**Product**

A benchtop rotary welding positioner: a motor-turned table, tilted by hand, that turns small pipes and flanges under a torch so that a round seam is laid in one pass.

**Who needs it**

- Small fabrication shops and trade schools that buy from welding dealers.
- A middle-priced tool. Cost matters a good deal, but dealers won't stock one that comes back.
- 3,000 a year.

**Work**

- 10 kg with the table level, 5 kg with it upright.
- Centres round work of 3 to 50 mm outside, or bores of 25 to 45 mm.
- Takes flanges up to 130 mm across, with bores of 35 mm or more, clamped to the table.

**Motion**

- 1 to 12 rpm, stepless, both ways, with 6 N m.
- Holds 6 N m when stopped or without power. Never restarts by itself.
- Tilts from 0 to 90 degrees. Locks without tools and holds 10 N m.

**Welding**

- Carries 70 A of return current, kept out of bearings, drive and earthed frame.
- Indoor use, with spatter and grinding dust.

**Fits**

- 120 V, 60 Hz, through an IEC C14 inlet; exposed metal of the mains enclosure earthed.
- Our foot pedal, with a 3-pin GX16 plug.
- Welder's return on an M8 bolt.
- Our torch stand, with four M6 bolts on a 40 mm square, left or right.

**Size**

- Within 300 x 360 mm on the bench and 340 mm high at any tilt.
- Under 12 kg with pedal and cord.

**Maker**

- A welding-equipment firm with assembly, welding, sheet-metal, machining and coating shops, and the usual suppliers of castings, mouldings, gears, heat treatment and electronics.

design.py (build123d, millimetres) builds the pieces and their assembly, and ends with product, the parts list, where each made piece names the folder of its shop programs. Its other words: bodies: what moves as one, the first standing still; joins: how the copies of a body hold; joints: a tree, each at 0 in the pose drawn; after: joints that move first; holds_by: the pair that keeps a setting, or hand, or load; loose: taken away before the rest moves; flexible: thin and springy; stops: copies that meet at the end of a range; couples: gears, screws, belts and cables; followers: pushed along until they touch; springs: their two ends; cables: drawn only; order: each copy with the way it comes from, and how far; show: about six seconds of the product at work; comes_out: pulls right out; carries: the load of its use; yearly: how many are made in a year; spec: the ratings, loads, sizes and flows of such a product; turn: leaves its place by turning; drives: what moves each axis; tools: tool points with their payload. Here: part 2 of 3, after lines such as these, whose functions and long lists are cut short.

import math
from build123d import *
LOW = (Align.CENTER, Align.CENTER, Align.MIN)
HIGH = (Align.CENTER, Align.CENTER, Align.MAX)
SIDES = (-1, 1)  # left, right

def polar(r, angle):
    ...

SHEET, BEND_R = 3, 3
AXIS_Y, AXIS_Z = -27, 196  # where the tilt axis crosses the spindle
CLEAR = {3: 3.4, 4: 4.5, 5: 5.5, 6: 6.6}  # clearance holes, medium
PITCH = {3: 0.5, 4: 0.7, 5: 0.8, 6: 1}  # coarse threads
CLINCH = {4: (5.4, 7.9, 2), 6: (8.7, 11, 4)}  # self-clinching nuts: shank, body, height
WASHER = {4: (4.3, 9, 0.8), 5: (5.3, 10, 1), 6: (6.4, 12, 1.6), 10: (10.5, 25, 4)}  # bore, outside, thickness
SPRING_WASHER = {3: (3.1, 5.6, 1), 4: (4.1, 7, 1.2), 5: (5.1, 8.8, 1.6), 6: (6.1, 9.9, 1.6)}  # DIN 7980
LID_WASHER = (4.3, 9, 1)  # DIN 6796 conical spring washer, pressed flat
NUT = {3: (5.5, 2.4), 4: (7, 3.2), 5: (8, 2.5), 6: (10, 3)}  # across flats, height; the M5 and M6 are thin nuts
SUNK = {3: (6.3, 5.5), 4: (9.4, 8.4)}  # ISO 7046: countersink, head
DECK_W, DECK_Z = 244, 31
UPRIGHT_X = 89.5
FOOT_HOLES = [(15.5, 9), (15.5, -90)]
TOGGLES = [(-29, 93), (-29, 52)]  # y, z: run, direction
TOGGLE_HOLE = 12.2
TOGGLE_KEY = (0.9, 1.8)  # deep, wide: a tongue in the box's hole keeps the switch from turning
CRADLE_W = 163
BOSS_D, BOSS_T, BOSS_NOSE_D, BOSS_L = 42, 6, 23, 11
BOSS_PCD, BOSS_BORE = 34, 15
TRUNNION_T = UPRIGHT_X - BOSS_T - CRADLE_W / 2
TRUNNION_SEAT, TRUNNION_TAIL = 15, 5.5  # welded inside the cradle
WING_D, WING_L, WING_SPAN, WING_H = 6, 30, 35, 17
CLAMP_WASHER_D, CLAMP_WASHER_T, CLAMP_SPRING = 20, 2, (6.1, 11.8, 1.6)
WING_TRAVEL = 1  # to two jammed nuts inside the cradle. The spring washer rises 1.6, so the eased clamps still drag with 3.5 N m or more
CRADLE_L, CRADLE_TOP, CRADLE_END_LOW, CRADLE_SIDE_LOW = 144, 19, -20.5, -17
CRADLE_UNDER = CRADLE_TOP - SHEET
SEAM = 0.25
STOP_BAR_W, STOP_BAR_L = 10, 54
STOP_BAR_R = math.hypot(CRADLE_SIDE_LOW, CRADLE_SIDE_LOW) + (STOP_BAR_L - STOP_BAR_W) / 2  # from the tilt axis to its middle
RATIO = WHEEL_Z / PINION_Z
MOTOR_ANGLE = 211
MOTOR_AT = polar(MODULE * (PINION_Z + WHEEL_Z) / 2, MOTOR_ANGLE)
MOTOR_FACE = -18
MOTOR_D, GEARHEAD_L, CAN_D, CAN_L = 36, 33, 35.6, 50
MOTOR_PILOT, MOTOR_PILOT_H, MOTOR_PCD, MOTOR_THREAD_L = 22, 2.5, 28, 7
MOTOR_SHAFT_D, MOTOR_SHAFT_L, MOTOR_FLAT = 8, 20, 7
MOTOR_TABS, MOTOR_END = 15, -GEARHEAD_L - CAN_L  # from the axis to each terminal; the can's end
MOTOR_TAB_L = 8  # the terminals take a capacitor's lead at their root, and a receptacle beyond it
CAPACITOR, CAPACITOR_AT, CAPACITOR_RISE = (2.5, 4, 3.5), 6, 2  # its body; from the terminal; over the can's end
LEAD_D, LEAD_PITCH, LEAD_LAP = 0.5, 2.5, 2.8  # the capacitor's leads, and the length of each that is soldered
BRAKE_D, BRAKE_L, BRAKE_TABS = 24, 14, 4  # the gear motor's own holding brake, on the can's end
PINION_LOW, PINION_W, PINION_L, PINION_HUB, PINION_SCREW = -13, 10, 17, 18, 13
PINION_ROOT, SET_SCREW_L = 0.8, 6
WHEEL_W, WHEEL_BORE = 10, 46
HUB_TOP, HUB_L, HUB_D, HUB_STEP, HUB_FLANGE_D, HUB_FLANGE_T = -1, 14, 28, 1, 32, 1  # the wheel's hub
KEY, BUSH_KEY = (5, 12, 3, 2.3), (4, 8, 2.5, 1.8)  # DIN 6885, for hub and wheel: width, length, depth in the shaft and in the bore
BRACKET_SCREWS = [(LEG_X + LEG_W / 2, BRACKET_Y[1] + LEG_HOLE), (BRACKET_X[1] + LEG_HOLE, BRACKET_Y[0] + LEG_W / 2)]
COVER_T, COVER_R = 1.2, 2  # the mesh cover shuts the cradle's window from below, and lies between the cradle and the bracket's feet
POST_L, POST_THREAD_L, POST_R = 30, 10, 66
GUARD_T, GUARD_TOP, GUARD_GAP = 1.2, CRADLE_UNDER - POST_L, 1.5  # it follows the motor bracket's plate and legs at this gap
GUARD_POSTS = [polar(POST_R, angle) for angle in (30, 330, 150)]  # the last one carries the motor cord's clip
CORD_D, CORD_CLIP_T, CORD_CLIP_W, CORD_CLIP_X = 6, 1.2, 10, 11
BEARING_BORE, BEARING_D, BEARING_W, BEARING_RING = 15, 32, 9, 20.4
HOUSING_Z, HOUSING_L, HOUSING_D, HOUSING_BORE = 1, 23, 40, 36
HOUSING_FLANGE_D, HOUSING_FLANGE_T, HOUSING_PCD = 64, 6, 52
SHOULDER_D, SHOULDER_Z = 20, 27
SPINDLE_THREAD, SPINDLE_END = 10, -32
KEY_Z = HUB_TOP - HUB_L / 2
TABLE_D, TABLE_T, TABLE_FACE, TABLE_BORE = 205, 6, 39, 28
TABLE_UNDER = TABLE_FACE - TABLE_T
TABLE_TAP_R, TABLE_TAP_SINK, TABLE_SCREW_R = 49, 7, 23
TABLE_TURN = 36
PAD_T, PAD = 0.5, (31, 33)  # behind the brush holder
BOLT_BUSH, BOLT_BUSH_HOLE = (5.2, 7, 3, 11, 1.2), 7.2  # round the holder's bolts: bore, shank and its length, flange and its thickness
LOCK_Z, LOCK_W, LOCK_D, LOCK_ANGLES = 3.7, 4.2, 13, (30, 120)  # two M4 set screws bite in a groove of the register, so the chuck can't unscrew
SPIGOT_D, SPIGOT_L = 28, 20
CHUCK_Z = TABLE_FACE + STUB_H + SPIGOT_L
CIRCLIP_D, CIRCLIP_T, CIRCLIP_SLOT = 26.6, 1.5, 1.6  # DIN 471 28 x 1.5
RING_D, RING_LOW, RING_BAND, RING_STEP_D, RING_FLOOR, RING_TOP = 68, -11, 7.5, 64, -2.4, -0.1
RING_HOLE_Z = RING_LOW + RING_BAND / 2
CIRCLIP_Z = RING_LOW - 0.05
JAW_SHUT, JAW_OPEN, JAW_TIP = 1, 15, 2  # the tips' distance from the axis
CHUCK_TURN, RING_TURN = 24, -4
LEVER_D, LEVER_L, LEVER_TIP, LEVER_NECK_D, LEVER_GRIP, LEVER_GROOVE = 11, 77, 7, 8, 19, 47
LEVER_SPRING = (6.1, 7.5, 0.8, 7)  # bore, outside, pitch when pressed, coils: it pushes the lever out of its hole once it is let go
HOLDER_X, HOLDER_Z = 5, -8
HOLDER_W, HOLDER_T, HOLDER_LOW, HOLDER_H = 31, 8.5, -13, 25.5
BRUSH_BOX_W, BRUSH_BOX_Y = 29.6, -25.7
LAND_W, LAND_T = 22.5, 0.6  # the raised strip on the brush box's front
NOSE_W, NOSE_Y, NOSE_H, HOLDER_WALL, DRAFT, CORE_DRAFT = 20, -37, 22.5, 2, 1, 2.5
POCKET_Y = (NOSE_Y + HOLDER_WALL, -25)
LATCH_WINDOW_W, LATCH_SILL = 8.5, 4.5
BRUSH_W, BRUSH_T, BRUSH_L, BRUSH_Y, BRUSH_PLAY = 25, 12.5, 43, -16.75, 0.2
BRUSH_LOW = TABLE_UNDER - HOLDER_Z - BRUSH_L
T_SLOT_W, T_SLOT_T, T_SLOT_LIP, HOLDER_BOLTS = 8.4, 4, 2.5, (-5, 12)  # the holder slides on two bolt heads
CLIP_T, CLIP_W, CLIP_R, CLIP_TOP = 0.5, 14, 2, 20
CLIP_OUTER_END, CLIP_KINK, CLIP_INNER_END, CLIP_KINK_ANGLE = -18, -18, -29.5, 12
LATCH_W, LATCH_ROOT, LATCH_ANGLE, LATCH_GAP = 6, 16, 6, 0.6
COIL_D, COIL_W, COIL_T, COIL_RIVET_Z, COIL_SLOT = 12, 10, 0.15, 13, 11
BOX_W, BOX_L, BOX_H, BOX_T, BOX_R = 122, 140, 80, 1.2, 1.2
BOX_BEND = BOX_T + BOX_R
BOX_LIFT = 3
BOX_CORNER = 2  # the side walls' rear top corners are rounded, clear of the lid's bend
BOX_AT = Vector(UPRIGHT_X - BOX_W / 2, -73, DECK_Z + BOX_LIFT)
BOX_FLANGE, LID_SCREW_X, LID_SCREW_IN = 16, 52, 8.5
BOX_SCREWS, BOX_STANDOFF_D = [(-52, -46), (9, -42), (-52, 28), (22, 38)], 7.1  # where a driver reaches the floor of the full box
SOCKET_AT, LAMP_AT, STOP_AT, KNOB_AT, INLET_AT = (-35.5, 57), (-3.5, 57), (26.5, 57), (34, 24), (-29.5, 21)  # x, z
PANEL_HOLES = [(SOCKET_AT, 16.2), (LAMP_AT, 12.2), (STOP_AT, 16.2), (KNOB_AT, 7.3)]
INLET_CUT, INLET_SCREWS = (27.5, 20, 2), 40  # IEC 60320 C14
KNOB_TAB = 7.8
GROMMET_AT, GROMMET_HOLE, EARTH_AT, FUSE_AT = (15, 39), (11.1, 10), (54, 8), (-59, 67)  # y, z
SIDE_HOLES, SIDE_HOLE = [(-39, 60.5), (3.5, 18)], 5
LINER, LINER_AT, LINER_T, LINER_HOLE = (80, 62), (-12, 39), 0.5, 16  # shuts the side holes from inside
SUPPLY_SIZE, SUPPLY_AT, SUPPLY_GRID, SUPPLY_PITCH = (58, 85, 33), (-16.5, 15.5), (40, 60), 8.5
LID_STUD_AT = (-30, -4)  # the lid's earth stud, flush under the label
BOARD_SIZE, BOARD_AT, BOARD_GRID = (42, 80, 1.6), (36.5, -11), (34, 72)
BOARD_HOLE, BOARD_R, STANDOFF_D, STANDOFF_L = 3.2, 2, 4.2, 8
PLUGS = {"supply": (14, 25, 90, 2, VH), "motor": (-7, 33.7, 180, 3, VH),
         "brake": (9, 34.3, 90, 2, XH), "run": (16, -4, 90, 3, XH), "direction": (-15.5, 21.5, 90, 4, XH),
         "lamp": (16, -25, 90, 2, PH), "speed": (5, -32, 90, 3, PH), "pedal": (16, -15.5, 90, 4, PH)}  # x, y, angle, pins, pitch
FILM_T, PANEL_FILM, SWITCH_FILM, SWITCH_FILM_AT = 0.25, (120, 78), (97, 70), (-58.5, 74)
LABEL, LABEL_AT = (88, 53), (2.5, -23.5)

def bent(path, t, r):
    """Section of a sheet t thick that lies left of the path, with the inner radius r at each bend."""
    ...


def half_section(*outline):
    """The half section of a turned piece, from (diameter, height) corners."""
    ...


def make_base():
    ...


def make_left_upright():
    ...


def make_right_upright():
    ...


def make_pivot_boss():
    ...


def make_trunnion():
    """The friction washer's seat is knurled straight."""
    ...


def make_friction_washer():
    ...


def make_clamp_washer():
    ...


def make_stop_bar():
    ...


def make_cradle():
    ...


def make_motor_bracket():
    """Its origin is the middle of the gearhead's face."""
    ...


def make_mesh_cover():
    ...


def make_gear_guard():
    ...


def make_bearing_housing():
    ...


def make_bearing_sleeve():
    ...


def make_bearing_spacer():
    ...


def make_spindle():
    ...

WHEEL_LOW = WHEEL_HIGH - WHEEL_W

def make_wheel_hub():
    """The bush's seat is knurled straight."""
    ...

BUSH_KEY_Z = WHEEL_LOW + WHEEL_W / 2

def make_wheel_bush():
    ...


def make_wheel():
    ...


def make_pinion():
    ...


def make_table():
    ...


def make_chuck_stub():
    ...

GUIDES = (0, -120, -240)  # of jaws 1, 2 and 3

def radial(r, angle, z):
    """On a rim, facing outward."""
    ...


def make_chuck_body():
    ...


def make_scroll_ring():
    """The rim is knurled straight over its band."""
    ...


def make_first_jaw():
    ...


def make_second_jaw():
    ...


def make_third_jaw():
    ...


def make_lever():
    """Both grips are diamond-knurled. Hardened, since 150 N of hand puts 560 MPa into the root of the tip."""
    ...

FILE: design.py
# ---------------------------------------------------------------- brush gear

LEAN = math.tan(math.radians(CORE_DRAFT))


def drafted(width, ys, z0, z1, draft=DRAFT):
    """A block between the two ys that narrows from z0 to z1."""
    with BuildPart(mode=Mode.PRIVATE) as block:
        with BuildSketch(Plane.XY.offset(z0)):
            with Locations((0, sum(ys) / 2)):
                RectangleRounded(width, abs(ys[1] - ys[0]), 0.8)
        extrude(amount=z1 - z0, taper=draft)
    return block.part


def holder_outside():
    with BuildPart(mode=Mode.PRIVATE) as holder:
        for end in (HOLDER_H, HOLDER_LOW):
            add(drafted(HOLDER_W, (-HOLDER_T, HOLDER_WALL), 0, end))
        add(drafted(BRUSH_BOX_W, (BRUSH_BOX_Y, -HOLDER_WALL), 0, HOLDER_H))
        add(drafted(LAND_W, (BRUSH_BOX_Y - LAND_T, BRUSH_Y), 0, HOLDER_H))
        add(drafted(NOSE_W, (NOSE_Y, BRUSH_Y), 0, NOSE_H))
        split(bisect_by=Plane.XZ, keep=Keep.TOP)
    return holder.part


def holder_pocket():
    """Room for the clip, and the slot through which the spring's coil climbs."""
    with BuildPart(mode=Mode.PRIVATE) as pocket:
        add(drafted(NOSE_W - 2 * HOLDER_WALL, POCKET_Y, 0, NOSE_H - HOLDER_WALL, CORE_DRAFT))
        add(drafted(COIL_SLOT + 1, (POCKET_Y[1] - HOLDER_WALL, BRUSH_Y), 0, NOSE_H - HOLDER_WALL, CORE_DRAFT))
    return pocket.part


def holder_window(front=NOSE_Y):
    """The latch's window widens from the pocket's wall to that y, as draft for its slide; it is open at the top."""
    wider = (POCKET_Y[0] - front) * LEAN
    with BuildPart(mode=Mode.PRIVATE) as window:
        with BuildSketch(Plane((0, front, LATCH_SILL - wider), x_dir=(-1, 0, 0), z_dir=(0, 1, 0))):
            Rectangle(LATCH_WINDOW_W + 2 * wider, NOSE_H + 1 - LATCH_SILL + 2 * wider, align=(Align.CENTER, Align.MIN))
        extrude(amount=POCKET_Y[0] + 1 - front, taper=CORE_DRAFT)
    return window.part


HOLLOW_X = (T_SLOT_W / 2 + HOLDER_WALL, HOLDER_W / 2 - HOLDER_WALL - 0.3)


def holder_hollows():
    """Two pockets in the back keep the walls even."""
    with BuildPart(mode=Mode.PRIVATE) as hollows:
        with BuildSketch(Plane.XZ):
            with Locations(*[(side * sum(HOLLOW_X) / 2, HOLDER_H / 2) for side in SIDES]):
                RectangleRounded(HOLLOW_X[1] - HOLLOW_X[0], HOLDER_H - 2 * HOLDER_WALL, 1.5)
        extrude(amount=HOLDER_T - HOLDER_WALL, taper=4)
    return hollows.part


def holder_channels():
    """Below the brush box the foot is open to the front, on both sides of the T slot."""
    with BuildPart(mode=Mode.PRIVATE) as channels:
        with Locations(*[(side * sum(HOLLOW_X) / 2, 0) for side in SIDES]):
            add(drafted(HOLLOW_X[1] - HOLLOW_X[0], (-HOLDER_T - HOLDER_WALL, -HOLDER_WALL), HOLDER_LOW, 0, CORE_DRAFT))
    return channels.part


def make_brush_holder():
    tall = 3 * HOLDER_H
    with BuildPart() as holder:
        add(holder_outside())
        add([holder_pocket(), holder_window(), holder_hollows(), holder_channels()], mode=Mode.SUBTRACT)
        with Locations((0, BRUSH_Y)):
            Box(BRUSH_W + BRUSH_PLAY, BRUSH_T + BRUSH_PLAY, tall, mode=Mode.SUBTRACT)
        with Locations((0, -T_SLOT_LIP - T_SLOT_T / 2)):
            Box(T_SLOT_W, T_SLOT_T, tall, mode=Mode.SUBTRACT)
        Box(CLEAR[5], 2 * T_SLOT_LIP + 1, tall, mode=Mode.SUBTRACT)
    return holder.part


def make_holder_pad():
    with BuildPart() as pad:
        with BuildSketch():
            with Locations((0, sum(HOLDER_BOLTS) / 2)):
                RectangleRounded(*PAD, 1)
            with Locations(*[(0, z) for z in HOLDER_BOLTS]):
                Circle(BOLT_BUSH_HOLE / 2, mode=Mode.SUBTRACT)
        extrude(amount=PAD_T)
    return pad.part


def make_bolt_bush():
    bore, neck, length, flange, t = BOLT_BUSH
    with BuildPart() as bush:
        revolve(half_section((bore, -length), (neck, -length), (neck, 0), (flange, 0), (flange, t), (bore, t)), Axis.Z)
    return bush.part


def clip_leg(which, z):
    """A point on the outside of the clip's front (0) or rear (1) leg, which lie along the pocket's walls."""
    return POCKET_Y[which] + (z * LEAN + 0.02) * (1, -1)[which], z


def make_spring_clip():
    kink, root = clip_leg(1, CLIP_KINK), clip_leg(0, LATCH_ROOT)
    tail = (kink[0] + (CLIP_KINK - CLIP_INNER_END) * math.tan(math.radians(CLIP_KINK_ANGLE)), CLIP_INNER_END)
    tip = (root[0] - (LATCH_ROOT - LATCH_SILL) * math.tan(math.radians(LATCH_ANGLE + CORE_DRAFT)), LATCH_SILL + 0.07)
    hairpin = bent([tail, kink, clip_leg(1, CLIP_TOP), clip_leg(0, CLIP_TOP), clip_leg(0, CLIP_OUTER_END)], CLIP_T, CLIP_R)
    leg = lambda low, high: Plane((0, *low), x_dir=(1, 0, 0), z_dir=Vector(1, 0, 0).cross(Vector(0, *high) - Vector(0, *low)))
    front, rear = leg(clip_leg(0, CLIP_OUTER_END), root), leg(tail, kink)
    lanced = (LATCH_SILL - LATCH_GAP - CLIP_OUTER_END, LATCH_ROOT + 0.6 - CLIP_OUTER_END)
    with BuildPart() as clip:
        extrude(Plane.YZ * hairpin, amount=CLIP_W / 2, both=True)
        with BuildSketch(front, rear):  # rounded finger tabs
            Rectangle(CLIP_W + 2, CLIP_W / 2 + 1, align=(Align.CENTER, Align.CENTER))
            with Locations((0, 0.6 * CLIP_W + 0.01)):
                Circle(0.6 * CLIP_W, mode=Mode.SUBTRACT)
        extrude(amount=2 * CLIP_T, both=True, mode=Mode.SUBTRACT)
        with BuildSketch(front):
            with Locations((0, lanced[0])):
                Rectangle(LATCH_W + 2 * LATCH_GAP, lanced[1] - lanced[0], align=(Align.CENTER, Align.MIN))
        extrude(amount=2 * CLIP_T, both=True, mode=Mode.SUBTRACT)
        extrude(Plane.YZ * bent([clip_leg(0, LATCH_ROOT + 1), root, tip], CLIP_T, CLIP_R), amount=LATCH_W / 2, both=True)  # the latch
        with Locations(COIL_RIVET):
            Hole(1.05, 2 * CLIP_T)
    return clip.part


COIL_RIVET = Plane((0, *clip_leg(1, COIL_RIVET_Z)), x_dir=(1, 0, 0), z_dir=(0, 1, LEAN))
COIL_AT = (clip_leg(1, BRUSH_LOW - COIL_D / 2)[0] + COIL_D / 2, BRUSH_LOW - COIL_D / 2)


def make_brush_spring():
    with BuildPart() as spring:
        with BuildSketch(Plane.YZ):
            with Locations(COIL_AT):
                Circle(COIL_D / 2 - 0.002)
                Circle(COIL_D / 2 - 3 * COIL_T, mode=Mode.SUBTRACT)
        extrude(amount=COIL_W / 2, both=True)
        with BuildSketch(COIL_RIVET):
            with Locations((0, -3)):
                Rectangle(COIL_W, COIL_RIVET_Z + 3 - COIL_AT[1], align=(Align.CENTER, Align.MIN))
            Circle(1.05, mode=Mode.SUBTRACT)
        extrude(amount=COIL_T)
    return spring.part


def make_brush():
    with BuildPart() as brush:
        Box(BRUSH_W, BRUSH_T, BRUSH_L, align=LOW)
        chamfer(brush.edges().filter_by(Axis.Z), 0.6)
    return brush.part


def make_fork_terminal():
    """For an M8 stud; the leads come in along +y."""
    with BuildPart() as fork:
        with BuildSketch():
            Circle(8)
            Rectangle(9, 12, align=(Align.CENTER, Align.MAX))
            with Locations((0, 6)):
                SlotCenterToCenter(12, 8.4, rotation=90, mode=Mode.SUBTRACT)
        extrude(amount=0.5, both=True)
        with BuildSketch(Plane.XZ.offset(10)):
            with Locations((0, 2.5)):
                SlotOverall(12, 6)  # the barrel, crimped full with the strands
        extrude(amount=8)
    return fork.part


# ---------------------------------------------------------------- control box

def panel_holes():
    """The cut-outs that the front wall and its film share."""
    with BuildSketch(mode=Mode.PRIVATE) as holes:
        for at, d in PANEL_HOLES:
            with Locations(at):
                Circle(d / 2)
        with Locations(INLET_AT):
            RectangleRounded(*INLET_CUT)
            with GridLocations(INLET_SCREWS, 0, 2, 1):
                Circle(CLEAR[3] / 2)
    return holes.sketch

def make_control_box():
    x, y, rear = BOX_W / 2, BOX_L / 2, BOX_L / 2 - BOX_T
    sides = bent([(-x, BOX_H), (-x, 0), (x, 0), (x, BOX_H)], BOX_T, BOX_R)
    ends = bent([(BOX_FLANGE - y, BOX_H), (-y, BOX_H), (-y, 0), (rear, 0), (rear, BOX_FLANGE)], BOX_T, BOX_R)
    with BuildPart() as box:
        extrude(Plane.XZ.offset(BOX_BEND - rear) * sides, amount=y + rear - 2 * BOX_BEND)
        extrude(Plane.YZ * ends, amount=x - BOX_BEND, both=True)
        with Locations(*[(side * (x - BOX_T / 2), 0, BOX_BEND) for side in SIDES]):
            Box(BOX_T, BOX_L - 2 * (BOX_T + SEAM), BOX_H - BOX_BEND, align=LOW)
        fillet(box.edges().filter_by(Axis.X).group_by(Axis.Z)[-1].group_by(Axis.Y)[-1], BOX_CORNER)
        with Locations((0, BOX_T / 2 - y, BOX_BEND)):
            Box(BOX_W, BOX_T, BOX_H - 2 * BOX_BEND, align=LOW)
        extrude(Plane.XZ.offset(y) * panel_holes(), amount=-BOX_T, mode=Mode.SUBTRACT)
        with BuildSketch(Plane.XZ.offset(y)):
            with Locations((KNOB_AT[0], KNOB_AT[1] - KNOB_TAB)):
                Circle(1.5)  # keeps the potentiometer from turning
        extrude(amount=-BOX_T, mode=Mode.SUBTRACT)
        with BuildSketch(Plane.YZ.offset(-x)):
            with Locations(GROMMET_AT):
                Circle(GROMMET_HOLE[0] / 2)
                Rectangle(*GROMMET_HOLE[::-1], mode=Mode.INTERSECT)
            for places, d in (([EARTH_AT], CLEAR[4]), (SIDE_HOLES, SIDE_HOLE)):
                with Locations(*places):
                    Circle(d / 2)
        extrude(amount=BOX_T, mode=Mode.SUBTRACT)
        with BuildSketch(Plane.YZ.offset(x)):
            with Locations(*[(ty - BOX_AT.Y, tz - BOX_AT.Z) for ty, tz in TOGGLES]):
                Circle(TOGGLE_HOLE / 2)
                with Locations((0, TOGGLE_HOLE / 2)):
                    Rectangle(TOGGLE_KEY[1], 2 * TOGGLE_KEY[0], mode=Mode.SUBTRACT)
            with Locations(FUSE_AT, (FUSE_AT[0] + FUSE_PEG, FUSE_AT[1])):
                Circle(CLEAR[3] / 2)
        extrude(amount=-BOX_T, mode=Mode.SUBTRACT)
        with BuildSketch():
            with Locations(*BOX_SCREWS):
                Circle(CLEAR[4] / 2)
            for at, grid, d in ((SUPPLY_AT, SUPPLY_GRID, CLEAR[3]), (BOARD_AT, BOARD_GRID, STANDOFF_D)):
                with Locations(at):
                    with GridLocations(*grid, 2, 2):
                        Circle(d / 2)
        extrude(amount=BOX_T, mode=Mode.SUBTRACT)
        with Locations(*lid_screws(0)):
            Hole(CLINCH[4][0] / 2, 2 * BOX_T)
    return box.part


def lid_screws(out):
    """The lid's four screws, out from the faces of the box that they go into: two on top, two at the rear."""
    top = [Plane((side * LID_SCREW_X, LID_SCREW_IN - BOX_L / 2, BOX_H + out)) for side in SIDES]
    rear = [Plane((side * LID_SCREW_X, BOX_L / 2 - BOX_T + out, LID_SCREW_IN), x_dir=(1, 0, 0), z_dir=(0, 1, 0)) for side in SIDES]
    return [p.location for p in top + rear]


def make_lid():
    y, top = BOX_L / 2, BOX_H + BOX_T
    with BuildPart() as lid:
        extrude(Plane.YZ * bent([(y, 0), (y, top), (-y, top)], BOX_T, BOX_R), amount=BOX_W / 2, both=True)
        with Locations(*lid_screws(0)):
            Hole(CLEAR[4] / 2, 2 * BOX_T)
        with Locations((*LID_STUD_AT, top)):
            Hole(4 / 2, BOX_T)
    return lid.part


def make_panel_film():
    with BuildPart() as film:
        with BuildSketch():
            with Locations((0, BOX_H / 2)):
                RectangleRounded(*PANEL_FILM, 3)
        extrude(amount=FILM_T)
        extrude(panel_holes(), amount=FILM_T, mode=Mode.SUBTRACT)
    return film.part


def make_switch_film():
    with BuildPart() as film:
        with BuildSketch():
            RectangleRounded(*SWITCH_FILM, 1)
            with Locations(*[(y - SWITCH_FILM_AT[0], z - SWITCH_FILM_AT[1]) for y, z in TOGGLES]):
                Circle(TOGGLE_HOLE / 2, mode=Mode.SUBTRACT)
        extrude(amount=FILM_T)
    return film.part


def make_liner():
    with BuildPart() as liner:
        with BuildSketch():
            with Locations(LINER_AT):
                RectangleRounded(*LINER, 3)
            with Locations(GROMMET_AT):
                Circle(LINER_HOLE / 2, mode=Mode.SUBTRACT)
        extrude(amount=LINER_T)
    return liner.part


def make_rating_label():
    with BuildPart() as label:
        with BuildSketch():
            RectangleRounded(*LABEL, 1)
        extrude(amount=FILM_T)
    return label.part


def plug_pin(name, pin):
    """Where a plug's pin lies on the speed board."""
    x, y, angle, pins, pitch = PLUGS[name]
    dx, dy = polar((pin - (pins + 1) / 2) * pitch, angle)
    return x + dx, y + dy


def make_speed_board():
    with BuildPart() as board:
        with BuildSketch():
            RectangleRounded(*BOARD_SIZE[:2], BOARD_R)
            with GridLocations(*BOARD_GRID, 2, 2):
                Circle(BOARD_HOLE / 2, mode=Mode.SUBTRACT)
        extrude(amount=BOARD_SIZE[2])
    return board.part


# ---------------------------------------------------------------- bought units

PANEL = BOX_T + FILM_T
TOGGLE_PANEL = BOX_T + SHEET + FILM_T
TOGGLE_PIVOT, TOGGLE_SWING, TOGGLE_TAB_END = 8, 13, -28
TOGGLE_TABS, TOGGLE_CASE, TOGGLE_COVER = (9.5, 5.25), (29, 19, 19), 1
STOP_TRAVEL, STOP_TAB_END, LAMP_TAB_END, SOCKET_CUP_END, INLET_TAB_END = 3, -34, -26, -13, -24
SOCKET_PINS = [polar(3.8, a) for a in (30, 150, 270)]
INLET_PINS = [(-7, 2), (7, 2), (0, -2)]  # neutral, live, earth
POT_LUG, POT_LUG_Z, POT_LUG_PITCH = 17.5, -3.5, 5
SUPPLY_STEP, SUPPLY_TERMINAL_Z = 15, 20
FUSE_CLIPS, FUSE_RISE, FUSE_TAB, FUSE_PEG = (11, 26), 9, (10, 6.5), 29  # the tabs' end, and their height over the wall
SMALL_TAB, INLET_TAB, TAB_L = (0.5, 2.8), (0.8, 4.8), 6  # quick-connect tabs: thick, wide
RECEPTACLE_L, FLAG_Z = 12, 2  # from the tab's end to the wire; a flag's wire leaves sideways, so far up the tab
INLET_FLANGE, INLET_FRONT = 2.5, 4
STOP_TABS, LAMP_TABS = 4, 3
LUG_T, LUG_L, LUG_R, LUG_BORE, TOOTHED_T = 0.8, 14, 1.7, 1.7, 0.5
POT_BUSH, POT_FLAT, KNOB_SEAT = 5, 1.5, 4
POT_WASHER, TOGGLE_WASHER = (7.2, 12, 0.4), (12.2, 18, 0.5)


def make_gearhead():
    with BuildPart() as head:
        Cylinder(MOTOR_D / 2, GEARHEAD_L, align=HIGH)
        chamfer(head.edges().filter_by(GeomType.CIRCLE), 0.4)
        for z in (4 - GEARHEAD_L, -8):  # joints of motor flange, ring gear and front cover
            revolve(half_section((MOTOR_D - 0.8, z), (MOTOR_D, z), (MOTOR_D, z + 0.5), (MOTOR_D - 0.8, z + 0.5)), Axis.Z, mode=Mode.SUBTRACT)
        with PolarLocations(MOTOR_PCD / 2, 4, start_angle=45):
            Hole(3 / 2, MOTOR_THREAD_L)
        Cylinder(MOTOR_PILOT / 2, MOTOR_PILOT_H, align=LOW)
        Hole(MOTOR_SHAFT_D / 2 + 0.04, MOTOR_THREAD_L)
    return head.part


def make_motor():
    with BuildPart() as motor:
        with Locations((0, 0, MOTOR_END)):
            Cylinder(CAN_D / 2, CAN_L, align=LOW)
            fillet(motor.edges().group_by(Axis.Z)[0], 1.2)
            with GridLocations(2 * MOTOR_TABS, 0, 2, 1):
                Box(*SMALL_TAB, MOTOR_TAB_L, align=HIGH)
        with Locations((0, 0, MOTOR_END + 13)):
            Cylinder(CAN_D / 2 + 0.3, CAN_L - 14, align=LOW)  # flux ring
    return motor.part


def make_suppression_capacitor():
    """One lead lies along the motor's terminal on the origin, clear of the can; the other lies on the can's end."""
    near, far = [CAPACITOR_AT + side * LEAD_PITCH / 2 for side in SIDES]
    root, clear, flat = -CAPACITOR_RISE - CAPACITOR[2] / 2, -CAPACITOR_RISE / 2, -LEAD_D / 2
    with BuildPart() as capacitor:
        with Locations((0, CAPACITOR_AT, -CAPACITOR_RISE)):
            Box(*CAPACITOR, align=HIGH)
        fillet(capacitor.edges(), 0.4)
        for corners in ([(0, near, root), (0, near, clear), (0, -LEAD_LAP / 2, clear)], [(0, far, root), (0, far, flat), (-LEAD_D - LEAD_LAP, far, flat)]):
            with BuildLine() as lead:
                FilletPolyline(*corners, radius=LEAD_D)
            with BuildSketch(Plane(corners[0])):
                Circle(LEAD_D / 2)
            sweep(path=lead.line)
    return capacitor.part


def make_motor_brake():
    with BuildPart() as brake:
        Cylinder(BRAKE_D / 2, BRAKE_L, align=HIGH)
        chamfer(brake.edges().group_by(Axis.Z)[0], 0.8)
        with Locations(*[(side * BRAKE_TABS, 0, -BRAKE_L) for side in SIDES]):
            Box(*SMALL_TAB, TAB_L, align=HIGH)
    return brake.part


def make_motor_shaft():
    with BuildPart() as shaft:
        with Locations((0, 0, -MOTOR_THREAD_L)):
            Cylinder(MOTOR_SHAFT_D / 2 - 0.01, MOTOR_SHAFT_L + MOTOR_THREAD_L, align=LOW)
        chamfer(shaft.edges().group_by(Axis.Z)[-1], 0.4)
        with Locations((MOTOR_FLAT, 0, MOTOR_SHAFT_L)):
            Box(MOTOR_SHAFT_D, MOTOR_SHAFT_D, 15, align=HIGH, mode=Mode.SUBTRACT)
    return shaft.part


def make_supply():
    """Terminals at -y: live, neutral, earth, 0 V, 24 V."""
    w, l, h = SUPPLY_SIZE
    with BuildPart() as supply:
        Box(w, l, 1.5, align=LOW)
        with Locations((0, SUPPLY_STEP / 2)):
            Box(w, l - SUPPLY_STEP, h, align=LOW)
        with Locations((0, SUPPLY_STEP / 2, h)):
            with GridLocations(8, 8, 6, 7):
                Hole(2.5, 1)  # vents
        with Locations((0, (SUPPLY_STEP - l) / 2)):
            Box(5 * SUPPLY_PITCH, SUPPLY_STEP, SUPPLY_TERMINAL_Z - 1, align=LOW)
            with GridLocations(SUPPLY_PITCH, 0, 6, 1):
                Box(1.2, SUPPLY_STEP, SUPPLY_TERMINAL_Z + 6, align=LOW)
            with GridLocations(SUPPLY_PITCH, 0, 5, 1):
                Cylinder(3, SUPPLY_TERMINAL_Z + 3, align=LOW)
        with GridLocations(*SUPPLY_GRID, 2, 2):
            Hole(3 / 2, 4)
    return supply.part


def make_fuse_holder():
    with BuildPart() as holder:
        with Locations((-4, 0)):
            Box(FUSE_CLIPS[1] + 10, 10, 3, align=(Align.MIN, Align.CENTER, Align.MIN))
        Hole(CLEAR[3] / 2)
        with Locations((FUSE_PEG, 0)):
            Cylinder(1.6, 1, align=HIGH)
        with Locations(*[(x, 0) for x in FUSE_CLIPS]):
            Box(4, 6.4, FUSE_RISE + 1.5, align=LOW)  # clips
            with Locations((0, *FUSE_TAB)):
                Box(SMALL_TAB[1], TAB_L + 1, SMALL_TAB[0], align=(Align.CENTER, Align.MAX, Align.CENTER))
        with Locations(Location((0, 0, FUSE_RISE), (0, 90, 0))):
            Cylinder(2.6, 4 * FUSE_CLIPS[1], mode=Mode.SUBTRACT)
    return holder.part


def make_fuse():
    with BuildPart() as fuse:
        Cylinder(2.4, 20)
        with Locations((0, 0, -7.5), (0, 0, 7.5)):
            Cylinder(2.6, 5)
    return fuse.part


def make_inlet():
    w, h, r = INLET_CUT
    with BuildPart() as inlet:
        with BuildSketch():
            with BuildLine():
                for side in SIDES:
                    Polyline((side * 22.5, 4.3), (side * 13, 11.5), (0, 11.5))
                    Polyline((side * 22.5, -4.3), (side * 13, -11.5), (0, -11.5))
                    ThreePointArc((side * 22.5, 4.3), (side * 25, 0), (side * 22.5, -4.3))
            make_face()
        extrude(amount=INLET_FLANGE)
        with BuildSketch():
            RectangleRounded(29, 21, 3)
        extrude(amount=INLET_FRONT)
        with BuildSketch():
            RectangleRounded(w - 0.4, h - 0.4, r + 0.3)
        extrude(amount=-16)
        with BuildSketch(Plane.XY.offset(INLET_FRONT)):
            Polygon((-12.3, 8.3), (-12.3, -3.3), (-7.3, -8.3), (7.3, -8.3), (12.3, -3.3), (12.3, 8.3), align=None)
        extrude(amount=-17, mode=Mode.SUBTRACT)
        with Locations(*[(x, y, -16) for x, y in INLET_PINS]):
            Box(2, 4, 18, align=LOW)
            Box(*INLET_TAB, -16 - INLET_TAB_END, align=HIGH)
        with Locations(*[(side * INLET_SCREWS / 2, 0, INLET_FLANGE) for side in SIDES]):
            CounterSinkHole(CLEAR[3] / 2, SUNK[3][0] / 2, counter_sink_angle=90)
    return inlet.part


def make_pedal_socket():
    with BuildPart() as shell:
        ridges = [(16 - k % 2, 6.5 - k / 2) for k in range(9)]
        seat = [(13.2, -5), (14.4, -5), (14.4, -7.5), (13.2, -7.5), (13.2, -8.5)]  # its rim is rolled over the insert's collar
        revolve(half_section(*seat, (16, -8.5), (16, 0), (19, 0), (19, 1.5), (18, 2), (16, 2), *ridges[::-1], (15.2, 7), (13.2, 7)), Axis.Z)
        with Locations((0, 6.6, 2.5)):
            Box(2.2, 1, 5, align=LOW, mode=Mode.SUBTRACT)  # the plug's key
    return shell.part


def make_socket_insert():
    with BuildPart() as insert:
        with Locations((0, 0, 2.5)):
            Cylinder(6.6, 11, align=HIGH)
        with Locations((0, 0, -5)):
            Cylinder(7.2, 2.5, align=HIGH)
        with Locations(*SOCKET_PINS):
            add(make_socket_pin(), mode=Mode.SUBTRACT)
    return insert.part


def make_socket_pin():
    with BuildPart() as pin:
        with Locations((0, 0, SOCKET_CUP_END)):
            Cylinder(1, 6.5 - SOCKET_CUP_END, align=LOW)
        fillet(pin.edges().group_by(Axis.Z)[-1], 0.8)
        Cylinder(1.5, 2, align=HIGH)  # collar in the insert
    return pin.part


def make_lamp_body():
    with BuildPart() as body:
        revolve(half_section((0, -20), (12, -20), (12, 0), (14.5, 0), (14, 5.5), (11, 5.5), (11, 4), (0, 4)), Axis.Z)
        with Locations(*[(side * LAMP_TABS, 0, -20) for side in SIDES]):
            Box(*SMALL_TAB, -20 - LAMP_TAB_END, align=HIGH)
    return body.part


def make_lamp_lens():
    with BuildPart() as lens:
        with Locations((0, 0, 4)):
            Cylinder(5.5, 3.5, align=LOW)
        fillet(lens.edges().group_by(Axis.Z)[-1], 0.8)
    return lens.part


def make_stop_body():
    with BuildPart() as body:
        revolve(half_section((0, -28), (15.6, -28), (15.6, -10), (16, -10), (16, 0), (18.5, 0), (18.5, 6.5), (12.1, 6.5), (12.1, 0), (0, 0)), Axis.Z)
        with Locations(*[(side * STOP_TABS, 0, -28) for side in SIDES]):
            Box(*SMALL_TAB, -28 - STOP_TAB_END, align=HIGH)
    return body.part


def make_stop_head():
    with BuildPart() as head:
        skirt = [(12, 6.5 + STOP_TRAVEL), (19, 6.5 + STOP_TRAVEL), (19, 7), (22, 7), (24, 9.5), (24, 14), (22, 15.3), (12, 16), (11.6, 15.6), (11.2, 16)]  # a seam round the cap in the middle
        revolve(half_section((0, STOP_TRAVEL + 1), (12, STOP_TRAVEL + 1), *skirt, (0, 16)), Axis.Z)
        with Locations((0, 0, 12)):
            with PolarLocations(12.4, 24):
                Cylinder(0.9, 5, align=LOW, mode=Mode.SUBTRACT)  # flutes for the twist release
    return head.part


def make_potentiometer():
    with BuildPart() as pot:
        revolve(half_section((0, -8.5), (16.5, -8.5), (16.5, 0), (7, 0), (7, POT_BUSH), (6.1, POT_BUSH), (6.1, -1.5), (0, -1.5)), Axis.Z)
        with Locations((-8.5, 0, -2.6)):
            Box(8, 14, 1.4)
        with Locations(*[(-POT_LUG, k * POT_LUG_PITCH, POT_LUG_Z) for k in (-1, 0, 1)]):
            Box(12, 2.2, 0.5, align=(Align.MIN, Align.CENTER, Align.CENTER))
        with Locations((0, -KNOB_TAB, 0)):
            Box(2.4, 0.9, 1.8)  # locating tab
    return pot.part


def make_potentiometer_shaft():
    with BuildPart() as shaft:
        with Locations((0, 0, -1.45)):
            Cylinder(3, 15.95, align=LOW)
        chamfer(shaft.edges().group_by(Axis.Z)[-1], 0.5)
        with Locations((0, POT_FLAT + 3, POT_BUSH + 0.5)):
            Box(6, 6, 12, align=LOW, mode=Mode.SUBTRACT)
    return shaft.part


def make_knob():
    with BuildPart() as knob:
        revolve(half_section((0, 0), (14.5, 0), (14.5, 2.5), (12.5, 3.5), (10.5, 13), (9, 14), (0, 14)), Axis.Z)
        with PolarLocations(6.6, 8):
            with Locations(Location((0, 0, 4), (0, -5.5, 0))):
                Cylinder(1, 14, align=LOW, mode=Mode.SUBTRACT)  # flutes
        with Locations(Location((0, 0, 0), (0, 0, 112.5)) * Location((6, 0, 3.5), (0, -6, 0))):
            Box(0.8, 0.7, 11, align=(Align.CENTER, Align.CENTER, Align.MIN), mode=Mode.SUBTRACT)  # the pointer
        Cylinder(3.7, 2.5, align=LOW, mode=Mode.SUBTRACT)
        with BuildSketch():
            Circle(2.99)
            with Locations((0, POT_FLAT + 3)):
                Rectangle(6, 6, mode=Mode.SUBTRACT)
        extrude(amount=11.5, mode=Mode.SUBTRACT)
    return knob.part


def make_toggle_case():
    with BuildPart() as case:
        with Locations((0, 0, -TOGGLE_COVER)):
            Box(*TOGGLE_CASE, align=HIGH)
            with GridLocations(TOGGLE_TABS[0], 2 * TOGGLE_TABS[1], 3, 2):
                Box(0.8, 6.3, -TOGGLE_TAB_END - TOGGLE_COVER, align=HIGH)
    return case.part


def make_toggle_bush():
    with BuildPart() as bush:
        revolve(half_section((0, 0), (12, 0), (12, 11.2), (10.4, 12), (8.7, 12), (8.7, 3.6), (0, 3.6)), Axis.Z)
        with Locations((TOGGLE_HOLE / 2, 0)):
            Box(2 * TOGGLE_KEY[0] + 0.2, TOGGLE_KEY[1] + 0.2, 12, align=LOW, mode=Mode.SUBTRACT)  # keyway
        Box(*TOGGLE_CASE[:2], TOGGLE_COVER, align=HIGH)
    return bush.part


def make_toggle_lever():
    with BuildPart() as lever:
        Sphere(4.3)
        Cone(2, 2.8, 18, align=LOW)
        with Locations((0, 0, 18)):
            Sphere(2.8)
    return lever.part


def make_grommet():
    d, flats = GROMMET_HOLE
    with BuildPart() as grommet:
        revolve(half_section((6, -8), (d - 1.8, -8), (d + 0.8, -BOX_T - 0.1), (d - 0.2, -BOX_T - 0.1), (d - 0.2, 0), (6, 0)), Axis.Z)
        Box(2 * d, flats - 0.2, 2 * d, mode=Mode.INTERSECT)
        with Locations((0, 0, -1)):
            Box(0.8, flats, 8, align=HIGH, mode=Mode.SUBTRACT)  # between the halves that pinch the cord
        revolve(half_section((6, 0), (14, 0), (14, 1.5), (12, 2.5), (6, 2.5)), Axis.Z)
    return grommet.part


def make_ring_terminal():
    with BuildPart() as terminal:
        with BuildSketch():
            Circle(4.25)
            Rectangle(8, 3, align=(Align.MIN, Align.CENTER))
            Circle(2.15, mode=Mode.SUBTRACT)
        extrude(amount=LUG_T)
        with BuildSketch(Plane.YZ.offset(LUG_L - 7)):
            with Locations((0, LUG_R)):
                Circle(LUG_R)
                Circle(LUG_BORE / 2, mode=Mode.SUBTRACT)
        extrude(amount=7)
    return terminal.part


def make_receptacle(tab, flag=False):
    """Fully insulated; it pushes onto a tab that ends on the origin."""
    t, w = tab
    with BuildPart() as receptacle:
        with Locations((0, 0, TAB_L - 0.5)):
            Box(t + 3, w + 2.6, TAB_L + 2, align=HIGH)
        fillet(receptacle.edges().filter_by(Axis.Z), 0.8)
        with Locations(Location((0, 0, FLAG_Z), (90, 0, 0)) if flag else Location()):
            Cylinder(2.2, RECEPTACLE_L, align=HIGH)  # the crimp barrel in its sleeve
        Box(t - 0.04, w, TAB_L, align=LOW, mode=Mode.SUBTRACT)  # its rolled springs pinch the tab
    return receptacle.part


def make_lever_spring():
    """Pressed, as it is while the lever is held in its hole; the coils are drawn as rings."""
    bore, outside, pitch, coils = LEVER_SPRING
    waist = (bore + outside) / 2
    rings = [(d, (k + part) * pitch) for k in range(coils) for d, part in ((waist, 0), (outside, 0.25), (outside, 0.75))]
    with BuildPart() as spring:
        revolve(half_section(*rings, (waist, coils * pitch), (bore, coils * pitch), (bore, 0)), Axis.Z)
    return spring.part


def make_cord_clip():
    """A P-clip, closed on the cord by the screw on the origin."""
    r = CORD_D / 2 + CORD_CLIP_T
    with BuildPart() as clip:
        with BuildSketch(Plane.XZ):
            Rectangle(CORD_CLIP_X, 2 * CORD_CLIP_T, align=(Align.MIN, Align.MIN))
            with Locations((CORD_CLIP_X, r)):
                Circle(r)
                Circle(CORD_D / 2 - 0.1, mode=Mode.SUBTRACT)
        extrude(amount=CORD_CLIP_W / 2, both=True)
        Cylinder(CORD_CLIP_W / 2, 2 * CORD_CLIP_T, align=LOW)
        Hole(CLEAR[4] / 2)
    return clip.part


# ---------------------------------------------------------------- standard parts

def shank(d, length):
    return [(0, -length), (d - 1.2 * PITCH[d], -length), (d, 0.6 * PITCH[d] - length)]


def make_socket_screw(d, length, button=False):
    """ISO 4762, or ISO 7380 with the button head."""
    if button:
        top, head = 0.55 * d, [(1.9 * d, 0), (1.9 * d, 0.08 * d), (1.7 * d, 0.22 * d), (1.3 * d, 0.42 * d), (0.8 * d, 0.55 * d)]
    else:
        top, head = d, [(1.5 * d + 1, 0), (1.5 * d + 1, 0.9 * d), (1.35 * d + 0.9, d)]
    with BuildPart() as screw:
        revolve(half_section(*shank(d, length), (d, 0), *head, (0, top)), Axis.Z)
        with BuildSketch(Plane.XY.offset(top)):
            RegularPolygon((d - (2 if button and d > 4 else 1.5 if button and d > 3 else 1)) / 2, 6, major_radius=False)
        extrude(amount=-0.55 * top, mode=Mode.SUBTRACT)
    return screw.part


def make_cross_screw(d, length, sunk=False):
    """ISO 7045 pan head, or ISO 7046 countersunk."""
    if sunk:
        sink, wide = SUNK[d]
        top, head = 0, [(d, (d - sink) / 2), (wide, (wide - sink) / 2), (wide, 0)]
    else:
        wide, top = {3: (5.6, 2.4), 4: (8, 3.1)}[d]
        head = [(d, 0), (wide, 0), (wide, 0.45 * top), (0.85 * wide, 0.8 * top), (0.58 * wide, top)]
    with BuildPart() as screw:
        revolve(half_section(*shank(d, length), *head, (0, top)), Axis.Z)
        for angle in (0, 90):
            with BuildSketch(Plane.XZ.rotated((0, 0, angle))):
                Polygon((-0.52 * d, top), (-0.12 * d, top - 0.5 * d), (0.12 * d, top - 0.5 * d), (0.52 * d, top), align=None)
            extrude(amount=0.11 * d, both=True, mode=Mode.SUBTRACT)
    return screw.part


def make_hex_bolt(d, length):
    with BuildPart() as bolt:
        with BuildSketch():
            RegularPolygon(NUT[d][0] / 2, 6, major_radius=False)
        extrude(amount=0.7 * d)
        revolve(half_section(*shank(d, length), (d, 0), (0, 0)), Axis.Z)
    return bolt.part


def make_set_screw(d, length):
    with BuildPart() as screw:
        revolve(half_section(*shank(d, length), (d, 0), (0, 0)), Axis.Z)
        with BuildSketch():
            RegularPolygon(d / 4, 6, major_radius=False)
        extrude(amount=-d / 2, mode=Mode.SUBTRACT)
    return screw.part


def make_wing_screw():
    lobe, boss_h = 5.8, 9
    with BuildPart() as screw:
        with BuildSketch(Plane.XZ):
            for side in SIDES:
                centre = Vector(side * (WING_SPAN / 2 - lobe), WING_H - lobe)
                rim = lambda angle: centre + Vector(side * polar(lobe, angle)[0], polar(lobe, angle)[1])
                with Locations(centre):
                    Circle(lobe)
                Polygon((side * 4.5, 1), rim(-62), centre, rim(160), (side * 3.5, boss_h - 1.5), align=None)
        extrude(amount=1.6, both=True)
        fillet(screw.faces().filter_by(Axis.Y).edges(), 1.2)
        revolve(half_section(*shank(WING_D, WING_L), (WING_D, 0), (12, 0), (9.5, boss_h - 0.6), (8, boss_h), (0, boss_h)), Axis.Z)
    return screw.part


def make_nut(d, flats, height):
    with BuildPart() as nut:
        with BuildSketch():
            RegularPolygon(flats / 2, 6, major_radius=False)
        extrude(amount=height)
        edge = 0.058 * flats
        revolve(half_section((d, 0), (flats, 0), (1.2 * flats, edge), (1.2 * flats, height - edge), (flats, height), (d, height)), Axis.Z, mode=Mode.INTERSECT)
    return nut.part


def make_lock_nut():
    with BuildPart() as nut:
        add(make_nut(SPINDLE_THREAD, 16, 8.4))
        revolve(half_section((SPINDLE_THREAD, 8.4), (15, 8.4), (15, 10.3), (12.8, 11.4), (SPINDLE_THREAD, 11.4)), Axis.Z)  # the nylon insert's collar
    return nut.part


def make_toothed_washer():
    with BuildPart() as washer:
        Cylinder(4, TOOTHED_T, align=LOW)
        Hole(2.15)
        with PolarLocations(4, 11):
            Box(2, 0.6, 2 * TOOTHED_T, mode=Mode.SUBTRACT)
    return washer.part


def make_ring(bore, outside, height, gap=0):
    """A washer, spacer or standoff; with a gap, a spring washer."""
    with BuildPart() as ring:
        Cylinder(outside / 2, height, align=LOW)
        Hole(bore / 2)
        if gap:
            Box(outside, gap, height, align=(Align.MIN, Align.CENTER, Align.MIN), mode=Mode.SUBTRACT)
    return ring.part


def make_guard_post():
    with BuildPart() as post:
        with BuildSketch():
            RegularPolygon(NUT[4][0] / 2, 6, major_radius=False, rotation=30)
        extrude(amount=POST_L)
        with Locations(FLIP, up(POST_L)):
            Hole(4 / 2, POST_THREAD_L)
    return post.part


def make_clinch_stud(d, length):
    with BuildPart() as stud:
        revolve(half_section(*shank(d, length), (d, 0), (0, 0)), Axis.Z)
        mirror(about=Plane.XY, mode=Mode.REPLACE)
    return stud.part


def make_clinch_nut(d):
    neck, body, height = CLINCH[d]
    with BuildPart() as nut:
        revolve(half_section((d, -0.9), (neck, -0.9), (neck, 0), (body, 0), (body, height), (d, height)), Axis.Z)
    return nut.part


def make_rivet(d, grip):
    head = [(1.75 * d, 0), (1.4 * d, 0.35 * d), (0.7 * d, 0.55 * d), (0, 0.6 * d)]
    with BuildPart() as rivet:
        revolve(half_section((d, 0), *head, *[(w, -grip - z) for w, z in head[::-1]], (d, -grip)), Axis.Z)
    return rivet.part


def make_key(w, length):
    with BuildPart() as key:
        with BuildSketch():
            SlotOverall(length, w)
        extrude(amount=w)
    return key.part


def make_outer_ring():
    with BuildPart() as ring:
        Cylinder(BEARING_D / 2, BEARING_W, align=LOW)
        chamfer(ring.edges().filter_by(GeomType.CIRCLE), 0.3)
        Hole(BEARING_RING / 2 + 0.05)
    return ring.part


def make_circlip():
    inner, lug, across = CIRCLIP_D / 2, 4.7, 4.4
    with BuildPart() as ring:
        with BuildSketch():
            with Locations((0, 0.6)):
                Circle(inner + 2.6)
            with Locations(*[(side * across, -0.6 * inner) for side in SIDES]):
                Rectangle(across, inner + lug, align=(Align.CENTER, Align.MAX))
            Circle(inner + lug, mode=Mode.INTERSECT)
            Circle(inner, mode=Mode.SUBTRACT)
            Rectangle(across, inner + 2 * lug, align=(Align.CENTER, Align.MAX), mode=Mode.SUBTRACT)
            with Locations(*[(side * across, -inner - 1.7) for side in SIDES]):
                Circle(1, mode=Mode.SUBTRACT)  # for the pliers
        extrude(amount=CIRCLIP_T)
    return ring.part


# ---------------------------------------------------------------- places

def facing(at, z, x):
    return Plane(at, x_dir=x, z_dir=z).location


def up(height):
    return Pos(0, 0, height)


FLIP = Rot(180, 0, 0)
CRADLE = Pos(0, AXIS_Y, AXIS_Z)
PIVOTS = [CRADLE * facing((side * CRADLE_W / 2, 0, 0), (side, 0, 0), (0, 0, 1)) for side in SIDES]
STOP_BARS = [CRADLE * facing((side * (UPRIGHT_X - STOP_BAR_W / 2), 0, 0), (1, 0, 0), (0, -1, 1)) * Pos(0, STOP_BAR_R) for side in SIDES]
BOSS_SCREWS = [pivot * Rot(0, 0, angle) * Pos(BOSS_PCD / 2, 0, TRUNNION_T + BOSS_T + SHEET) for pivot in PIVOTS for angle in (60, 180, 300)]
CLAMPS = [pivot * up(TRUNNION_T + BOSS_L) for pivot in PIVOTS]
FEET = [Pos(side * (UPRIGHT_X + x), AXIS_Y + y, DECK_Z + SHEET) for side in SIDES for x, y in FOOT_HOLES]
SPINDLE = CRADLE * Rot(0, 0, TABLE_TURN)
HUB = SPINDLE * up(HUB_TOP - HUB_L)
MOTOR = CRADLE * Pos(*MOTOR_AT, MOTOR_FACE)
BRAKE = MOTOR * up(MOTOR_END)
MOTOR_SHAFT = MOTOR * Rot(0, 0, MOTOR_ANGLE - 180 - RATIO * (TABLE_TURN - MOTOR_ANGLE + 180))  # in mesh with the wheel
PINION = MOTOR_SHAFT * up(PINION_LOW - MOTOR_FACE)
BEARINGS = [CRADLE * up(z) for z in (HUB_TOP, SHOULDER_Z - BEARING_W)]
CHUCK = CRADLE * up(CHUCK_Z) * Rot(0, 0, CHUCK_TURN)
RING = CRADLE * up(CHUCK_Z) * Rot(0, 0, RING_TURN)
JAWS = [CHUCK * Rot(0, 0, angle) * Pos(JAW_TIP, 0) for angle in GUIDES]
LOCKS = [CHUCK * radial(LOCK_D / 2 + SET_SCREW_L, angle, LOCK_Z - SPIGOT_L) for angle in LOCK_ANGLES]
LEVERS = [RING * facing((side * (RING_D / 2 - LEVER_TIP), 0, RING_HOLE_Z), (side, 0, 0), (0, 0, 1)) for side in SIDES]

HOLDER = CRADLE * Pos(HOLDER_X, -CRADLE_L / 2 - PAD_T, HOLDER_Z)
HOLDER_STUDS = [HOLDER * facing((0, 0, z), (0, 1, 0), (0, 0, 1)) for z in HOLDER_BOLTS]
CORD_CLIP = CRADLE * Pos(*GUARD_POSTS[-1], GUARD_TOP - GUARD_T) * FLIP
FORK = Pos(-2, -27, 120) * Rot(-12, -20, 8)
BOX = Pos(BOX_AT)
FRONT = BOX * facing((0, -BOX_L / 2, 0), (0, -1, 0), (1, 0, 0))
SOCKET, LAMP, STOP, INLET = [FRONT * Pos(*at, FILM_T) for at in (SOCKET_AT, LAMP_AT, STOP_AT, INLET_AT)]
POT = FRONT * Pos(*KNOB_AT, -BOX_T)
SWITCHES = [facing((UPRIGHT_X - BOX_T, y, z), (1, 0, 0), (0, 0, 1)) for y, z in TOGGLES]
GROMMET, EARTH = [BOX * facing((-BOX_W / 2, *at), (-1, 0, 0), (0, 0, 1)) for at in (GROMMET_AT, EARTH_AT)]
FUSE = BOX * facing((BOX_W / 2 - BOX_T, *FUSE_AT), (-1, 0, 0), (0, 1, 0))
SUPPLY = BOX * Pos(*SUPPLY_AT, BOX_T)
BOARD = BOX * Pos(*BOARD_AT, STANDOFF_L)
EARTH_SEAT = EARTH * FLIP * up(BOX_T)
EARTH_LUGS = [EARTH_SEAT * up(TOOTHED_T + NUT[4][1] + k * LUG_T) * Rot(0, 0, angle) for k, angle in enumerate((90, 30, -20))]
LID_STUD = BOX * facing((*LID_STUD_AT, BOX_H + BOX_T), (0, 0, -1), (0, 1, 0))
LID_LUG = LID_STUD * up(BOX_T)
EARTH_LOCKS = [EARTH_SEAT, EARTH_LUGS[-1] * up(LUG_T), LID_LUG * up(LUG_T)]
INLET_TABS = [INLET * Pos(*at, INLET_TAB_END) for at in INLET_PINS]
SMALL_TABS = [*[FUSE * facing((x, *FUSE_TAB), (0, -1, 0), (0, 0, 1)) for x in FUSE_CLIPS], *[STOP * Pos(side * STOP_TABS, 0, STOP_TAB_END) for side in SIDES],
              *[BRAKE * Pos(side * x, 0, -end) for x, end in ((MOTOR_TABS, MOTOR_TAB_L), (BRAKE_TABS, BRAKE_L + TAB_L)) for side in SIDES]]  # fuse, stop button, motor, brake

if __name__ == "__main__":
    washer = {d: make_ring(*size) for d, size in WASHER.items()}
    spring_washer = {d: make_ring(*size, gap=0.5) for d, size in SPRING_WASHER.items()}
    nut = {d: make_nut(d, *size) for d, size in NUT.items()}
    clinch = {d: make_clinch_nut(d) for d in CLINCH}
    boss, trunnion, stop_bar, wing_screw, lever, lever_spring = make_pivot_boss(), make_trunnion(), make_stop_bar(), make_wing_screw(), make_lever(), make_lever_spring()
    outer_ring, inner_ring = make_outer_ring(), make_ring(BEARING_BORE, BEARING_RING, BEARING_W)
    foot_screw, boss_screw = make_socket_screw(6, 16), make_socket_screw(4, 10)
    housing_screw, bracket_screw, motor_screw = [make_socket_screw(d, length, button=True) for d, length in ((5, 10), (4, 12), (3, 8))]
    table_screw, inlet_screw = make_cross_screw(4, 10, sunk=True), make_cross_screw(3, 8, sunk=True)
    box_screw, supply_screw, board_screw = make_cross_screw(4, 6), make_cross_screw(3, 5), make_cross_screw(3, 8)
    holder_bolt, box_standoff, standoff, socket_pin = make_hex_bolt(5, 12), make_ring(4, BOX_STANDOFF_D, SHEET + BOX_LIFT), make_ring(3, STANDOFF_D, STANDOFF_L), make_socket_pin()
    toggle_case, toggle_bush, toggle_lever, toggle_nut = make_toggle_case(), make_toggle_bush(), make_toggle_lever(), make_nut(12, 15, 2.5)
    earth_terminal, toothed_washer, friction_washer, guard_post = make_ring_terminal(), make_toothed_washer(), make_friction_washer(), make_guard_post()
    guard_seats, guard_screw = [CRADLE * Pos(x, y, GUARD_TOP) for x, y in GUARD_POSTS], make_socket_screw(4, 8, button=True)
    clamp_washer, clamp_spring, toggle_washer = make_clamp_washer(), make_ring(*CLAMP_SPRING, gap=0.5), make_ring(*TOGGLE_WASHER)
    bolt_bush, set_screw, lid_washer, capacitor = make_bolt_bush(), make_set_screw(4, SET_SCREW_L), make_ring(*LID_WASHER), make_suppression_capacitor()
    receptacle, flag_receptacle = make_receptacle(SMALL_TAB), make_receptacle(INLET_TAB, flag=True)
    table_seats = [SPINDLE * up(TABLE_FACE) * place for place in PolarLocations(TABLE_SCREW_R, 3, start_angle=60)]
    housing_seats = [CRADLE * up(CRADLE_TOP) * place for place in PolarLocations(HOUSING_PCD / 2, 4, start_angle=45)]
    supply_seats = [SUPPLY * place * FLIP * up(BOX_T) for place in GridLocations(*SUPPLY_GRID, 2, 2)]
    holder_seats = [place * up(PAD_T + SHEET) for place in HOLDER_STUDS]
    inlet_ears = [INLET * Pos(side * INLET_SCREWS / 2, 0) for side in SIDES]
    bracket_seats = [CRADLE * Pos(x, y, CRADLE_TOP) for x, y in BRACKET_SCREWS]
    box_feet = [BOX * Pos(x, y) for x, y in BOX_SCREWS]
    board_posts = [BOARD * place for place in GridLocations(*BOARD_GRID, 2, 2)]
    assembly = Compound(children=[
        Location((0, 0, 0)) * make_base(),  # Base-1
        Location((-UPRIGHT_X, AXIS_Y, DECK_Z)) * make_left_upright(),  # Left upright-1
        Location((UPRIGHT_X, AXIS_Y, DECK_Z)) * make_right_upright(),  # Right upright-1
        *[place * stop_bar for place in STOP_BARS],  # Stop bar
        *[place * up(-2 * SHEET) * FLIP * clinch[6] for place in FEET],  # Foot nut
        *[place * washer[6] for place in FEET],  # Foot washer
        *[place * up(WASHER[6][2]) * spring_washer[6] for place in FEET],  # Foot spring washer
        *[place * up(WASHER[6][2] + SPRING_WASHER[6][2]) * foot_screw for place in FEET],  # Foot screw
        *[place * up(TRUNNION_T) * boss for place in PIVOTS],  # Pivot boss
        *[place * washer[4] for place in BOSS_SCREWS],  # Boss washer
        *[place * up(WASHER[4][2]) * spring_washer[4] for place in BOSS_SCREWS],  # Boss spring washer
        *[place * up(WASHER[4][2] + SPRING_WASHER[4][2]) * boss_screw for place in BOSS_SCREWS],  # Boss screw
        CRADLE * make_cradle(),  # Cradle-1
        *[place * trunnion for place in PIVOTS],  # Trunnion
        *[place * up(TRUNNION_T) * friction_washer for place in PIVOTS],  # Friction washer
        *[place * clamp_washer for place in CLAMPS],  # Clamp washer
        *[place * up(CLAMP_WASHER_T) * clamp_spring for place in CLAMPS],  # Clamp spring washer
        *[place * up(CLAMP_WASHER_T + CLAMP_SPRING[2]) * Rot(0, 0, angle) * wing_screw for place, angle in zip(CLAMPS, (100, 45))],  # Wing screw
        *[place * FLIP * up(TRUNNION_TAIL + WING_TRAVEL + k * NUT[6][1]) * nut[6] for place in PIVOTS for k in range(2)],  # Jam nut
        CRADLE * up(HOUSING_Z) * make_bearing_housing(),  # Bearing housing-1
        CRADLE * up(HUB_TOP) * make_bearing_sleeve(),  # Bearing sleeve-1
        *[place * spring_washer[5] for place in housing_seats],  # Housing spring washer
        *[place * up(SPRING_WASHER[5][2]) * housing_screw for place in housing_seats],  # Housing screw
        *[place * outer_ring for place in BEARINGS],  # Bearing outer ring
        *[place * inner_ring for place in BEARINGS],  # Bearing inner ring
        CRADLE * up(HUB_TOP + BEARING_W) * make_bearing_spacer(),  # Bearing spacer-1
        SPINDLE * make_spindle(),  # Spindle-1
        SPINDLE * radial(BEARING_BORE / 2 - KEY[2], 0, KEY_Z) * make_key(*KEY[:2]),  # Key-1
        HUB * make_wheel_hub(),  # Wheel hub-1
        HUB * make_wheel_bush(),  # Wheel bush-1
        HUB * radial(WHEEL_BORE / 2 - BUSH_KEY[2], 0, BUSH_KEY_Z) * make_key(*BUSH_KEY[:2]),  # Bush key-1
        HUB * up(WHEEL_LOW) * make_wheel(),  # Wheel-1
        HUB * FLIP * washer[10],  # Spindle washer-1
        HUB * FLIP * up(WASHER[10][2]) * make_lock_nut(),  # Spindle nut-1
        CRADLE * up(CRADLE_UNDER - COVER_T) * make_mesh_cover(),  # Mesh cover-1
        MOTOR * make_motor_bracket(),  # Motor bracket-1
        *[place * washer[4] for place in bracket_seats],  # Bracket washer
        *[place * up(WASHER[4][2]) * bracket_screw for place in bracket_seats],  # Bracket screw
        *[place * up(-2 * SHEET - COVER_T) * FLIP * clinch[4] for place in bracket_seats],  # Bracket nut
        CRADLE * up(GUARD_TOP - GUARD_T) * make_gear_guard(),  # Gear guard-1
        *[place * guard_post for place in guard_seats],  # Guard post
        *[place * up(POST_L + SHEET) * guard_screw for place in guard_seats],  # Post screw
        *[place * FLIP * up(GUARD_T) * guard_screw for place in guard_seats[:-1]],  # Guard screw
        CORD_CLIP * make_cord_clip(),  # Cord clip-1
        CORD_CLIP * up(2 * CORD_CLIP_T) * washer[4],  # Cord clip washer-1
        CORD_CLIP * up(2 * CORD_CLIP_T + WASHER[4][2]) * bracket_screw,  # Cord clip screw-1
        MOTOR * make_gearhead(),  # Gearhead-1
        MOTOR * make_motor(),  # Motor-1
        BRAKE * make_motor_brake(),  # Motor brake-1
        *[BRAKE * place * capacitor for place in PolarLocations(MOTOR_TABS - (SMALL_TAB[0] + LEAD_D) / 2, 2)],  # Suppression capacitor
        MOTOR_SHAFT * make_motor_shaft(),  # Motor shaft-1
        *[MOTOR * up(SHEET) * place * motor_screw for place in PolarLocations(MOTOR_PCD / 2, 4, start_angle=45)],  # Motor screw
        PINION * make_pinion(),  # Pinion-1
        PINION * facing((MOTOR_FLAT - MOTOR_SHAFT_D / 2 + SET_SCREW_L, 0, PINION_SCREW), (1, 0, 0), (0, 0, 1)) * set_screw,  # Set screw-1
        SPINDLE * up(TABLE_UNDER) * make_table(),  # Table-1
        *[place * table_screw for place in table_seats],  # Table screw
        SPINDLE * up(TABLE_FACE) * make_chuck_stub(),  # Chuck stub-1
        CHUCK * make_chuck_body(),  # Chuck body-1
        *[place * set_screw for place in LOCKS],  # Chuck screw
        RING * make_scroll_ring(),  # Scroll ring-1
        CHUCK * up(CIRCLIP_Z - CIRCLIP_T) * make_circlip(),  # Circlip-1
        JAWS[0] * make_first_jaw(),  # First jaw-1
        JAWS[1] * make_second_jaw(),  # Second jaw-1
        JAWS[2] * make_third_jaw(),  # Third jaw-1
        *[place * lever for place in LEVERS],  # Lever
        *[place * up(LEVER_TIP) * lever_spring for place in LEVERS],  # Lever spring
        HOLDER * make_brush_holder(),  # Brush holder-1
        *[place * FLIP * up(T_SLOT_LIP) * holder_bolt for place in HOLDER_STUDS],  # Holder bolt
        HOLDER * facing((0, PAD_T, 0), (0, -1, 0), (1, 0, 0)) * make_holder_pad(),  # Holder pad-1
        *[place * bolt_bush for place in holder_seats],  # Bolt bush
        *[place * up(BOLT_BUSH[4]) * washer[5] for place in holder_seats],  # Holder washer
        *[place * up(BOLT_BUSH[4] + WASHER[5][2]) * nut[5] for place in holder_seats],  # Holder nut
        HOLDER * Pos(0, BRUSH_Y, BRUSH_LOW) * make_brush(),  # Brush-1
        HOLDER * make_spring_clip(),  # Spring clip-1
        HOLDER * make_brush_spring(),  # Brush spring-1
        HOLDER * COIL_RIVET.location * up(COIL_T) * make_rivet(2, COIL_T + CLIP_T),  # Spring rivet-1
        FORK * make_fork_terminal(),  # Fork terminal-1
        BOX * make_control_box(),  # Control box-1
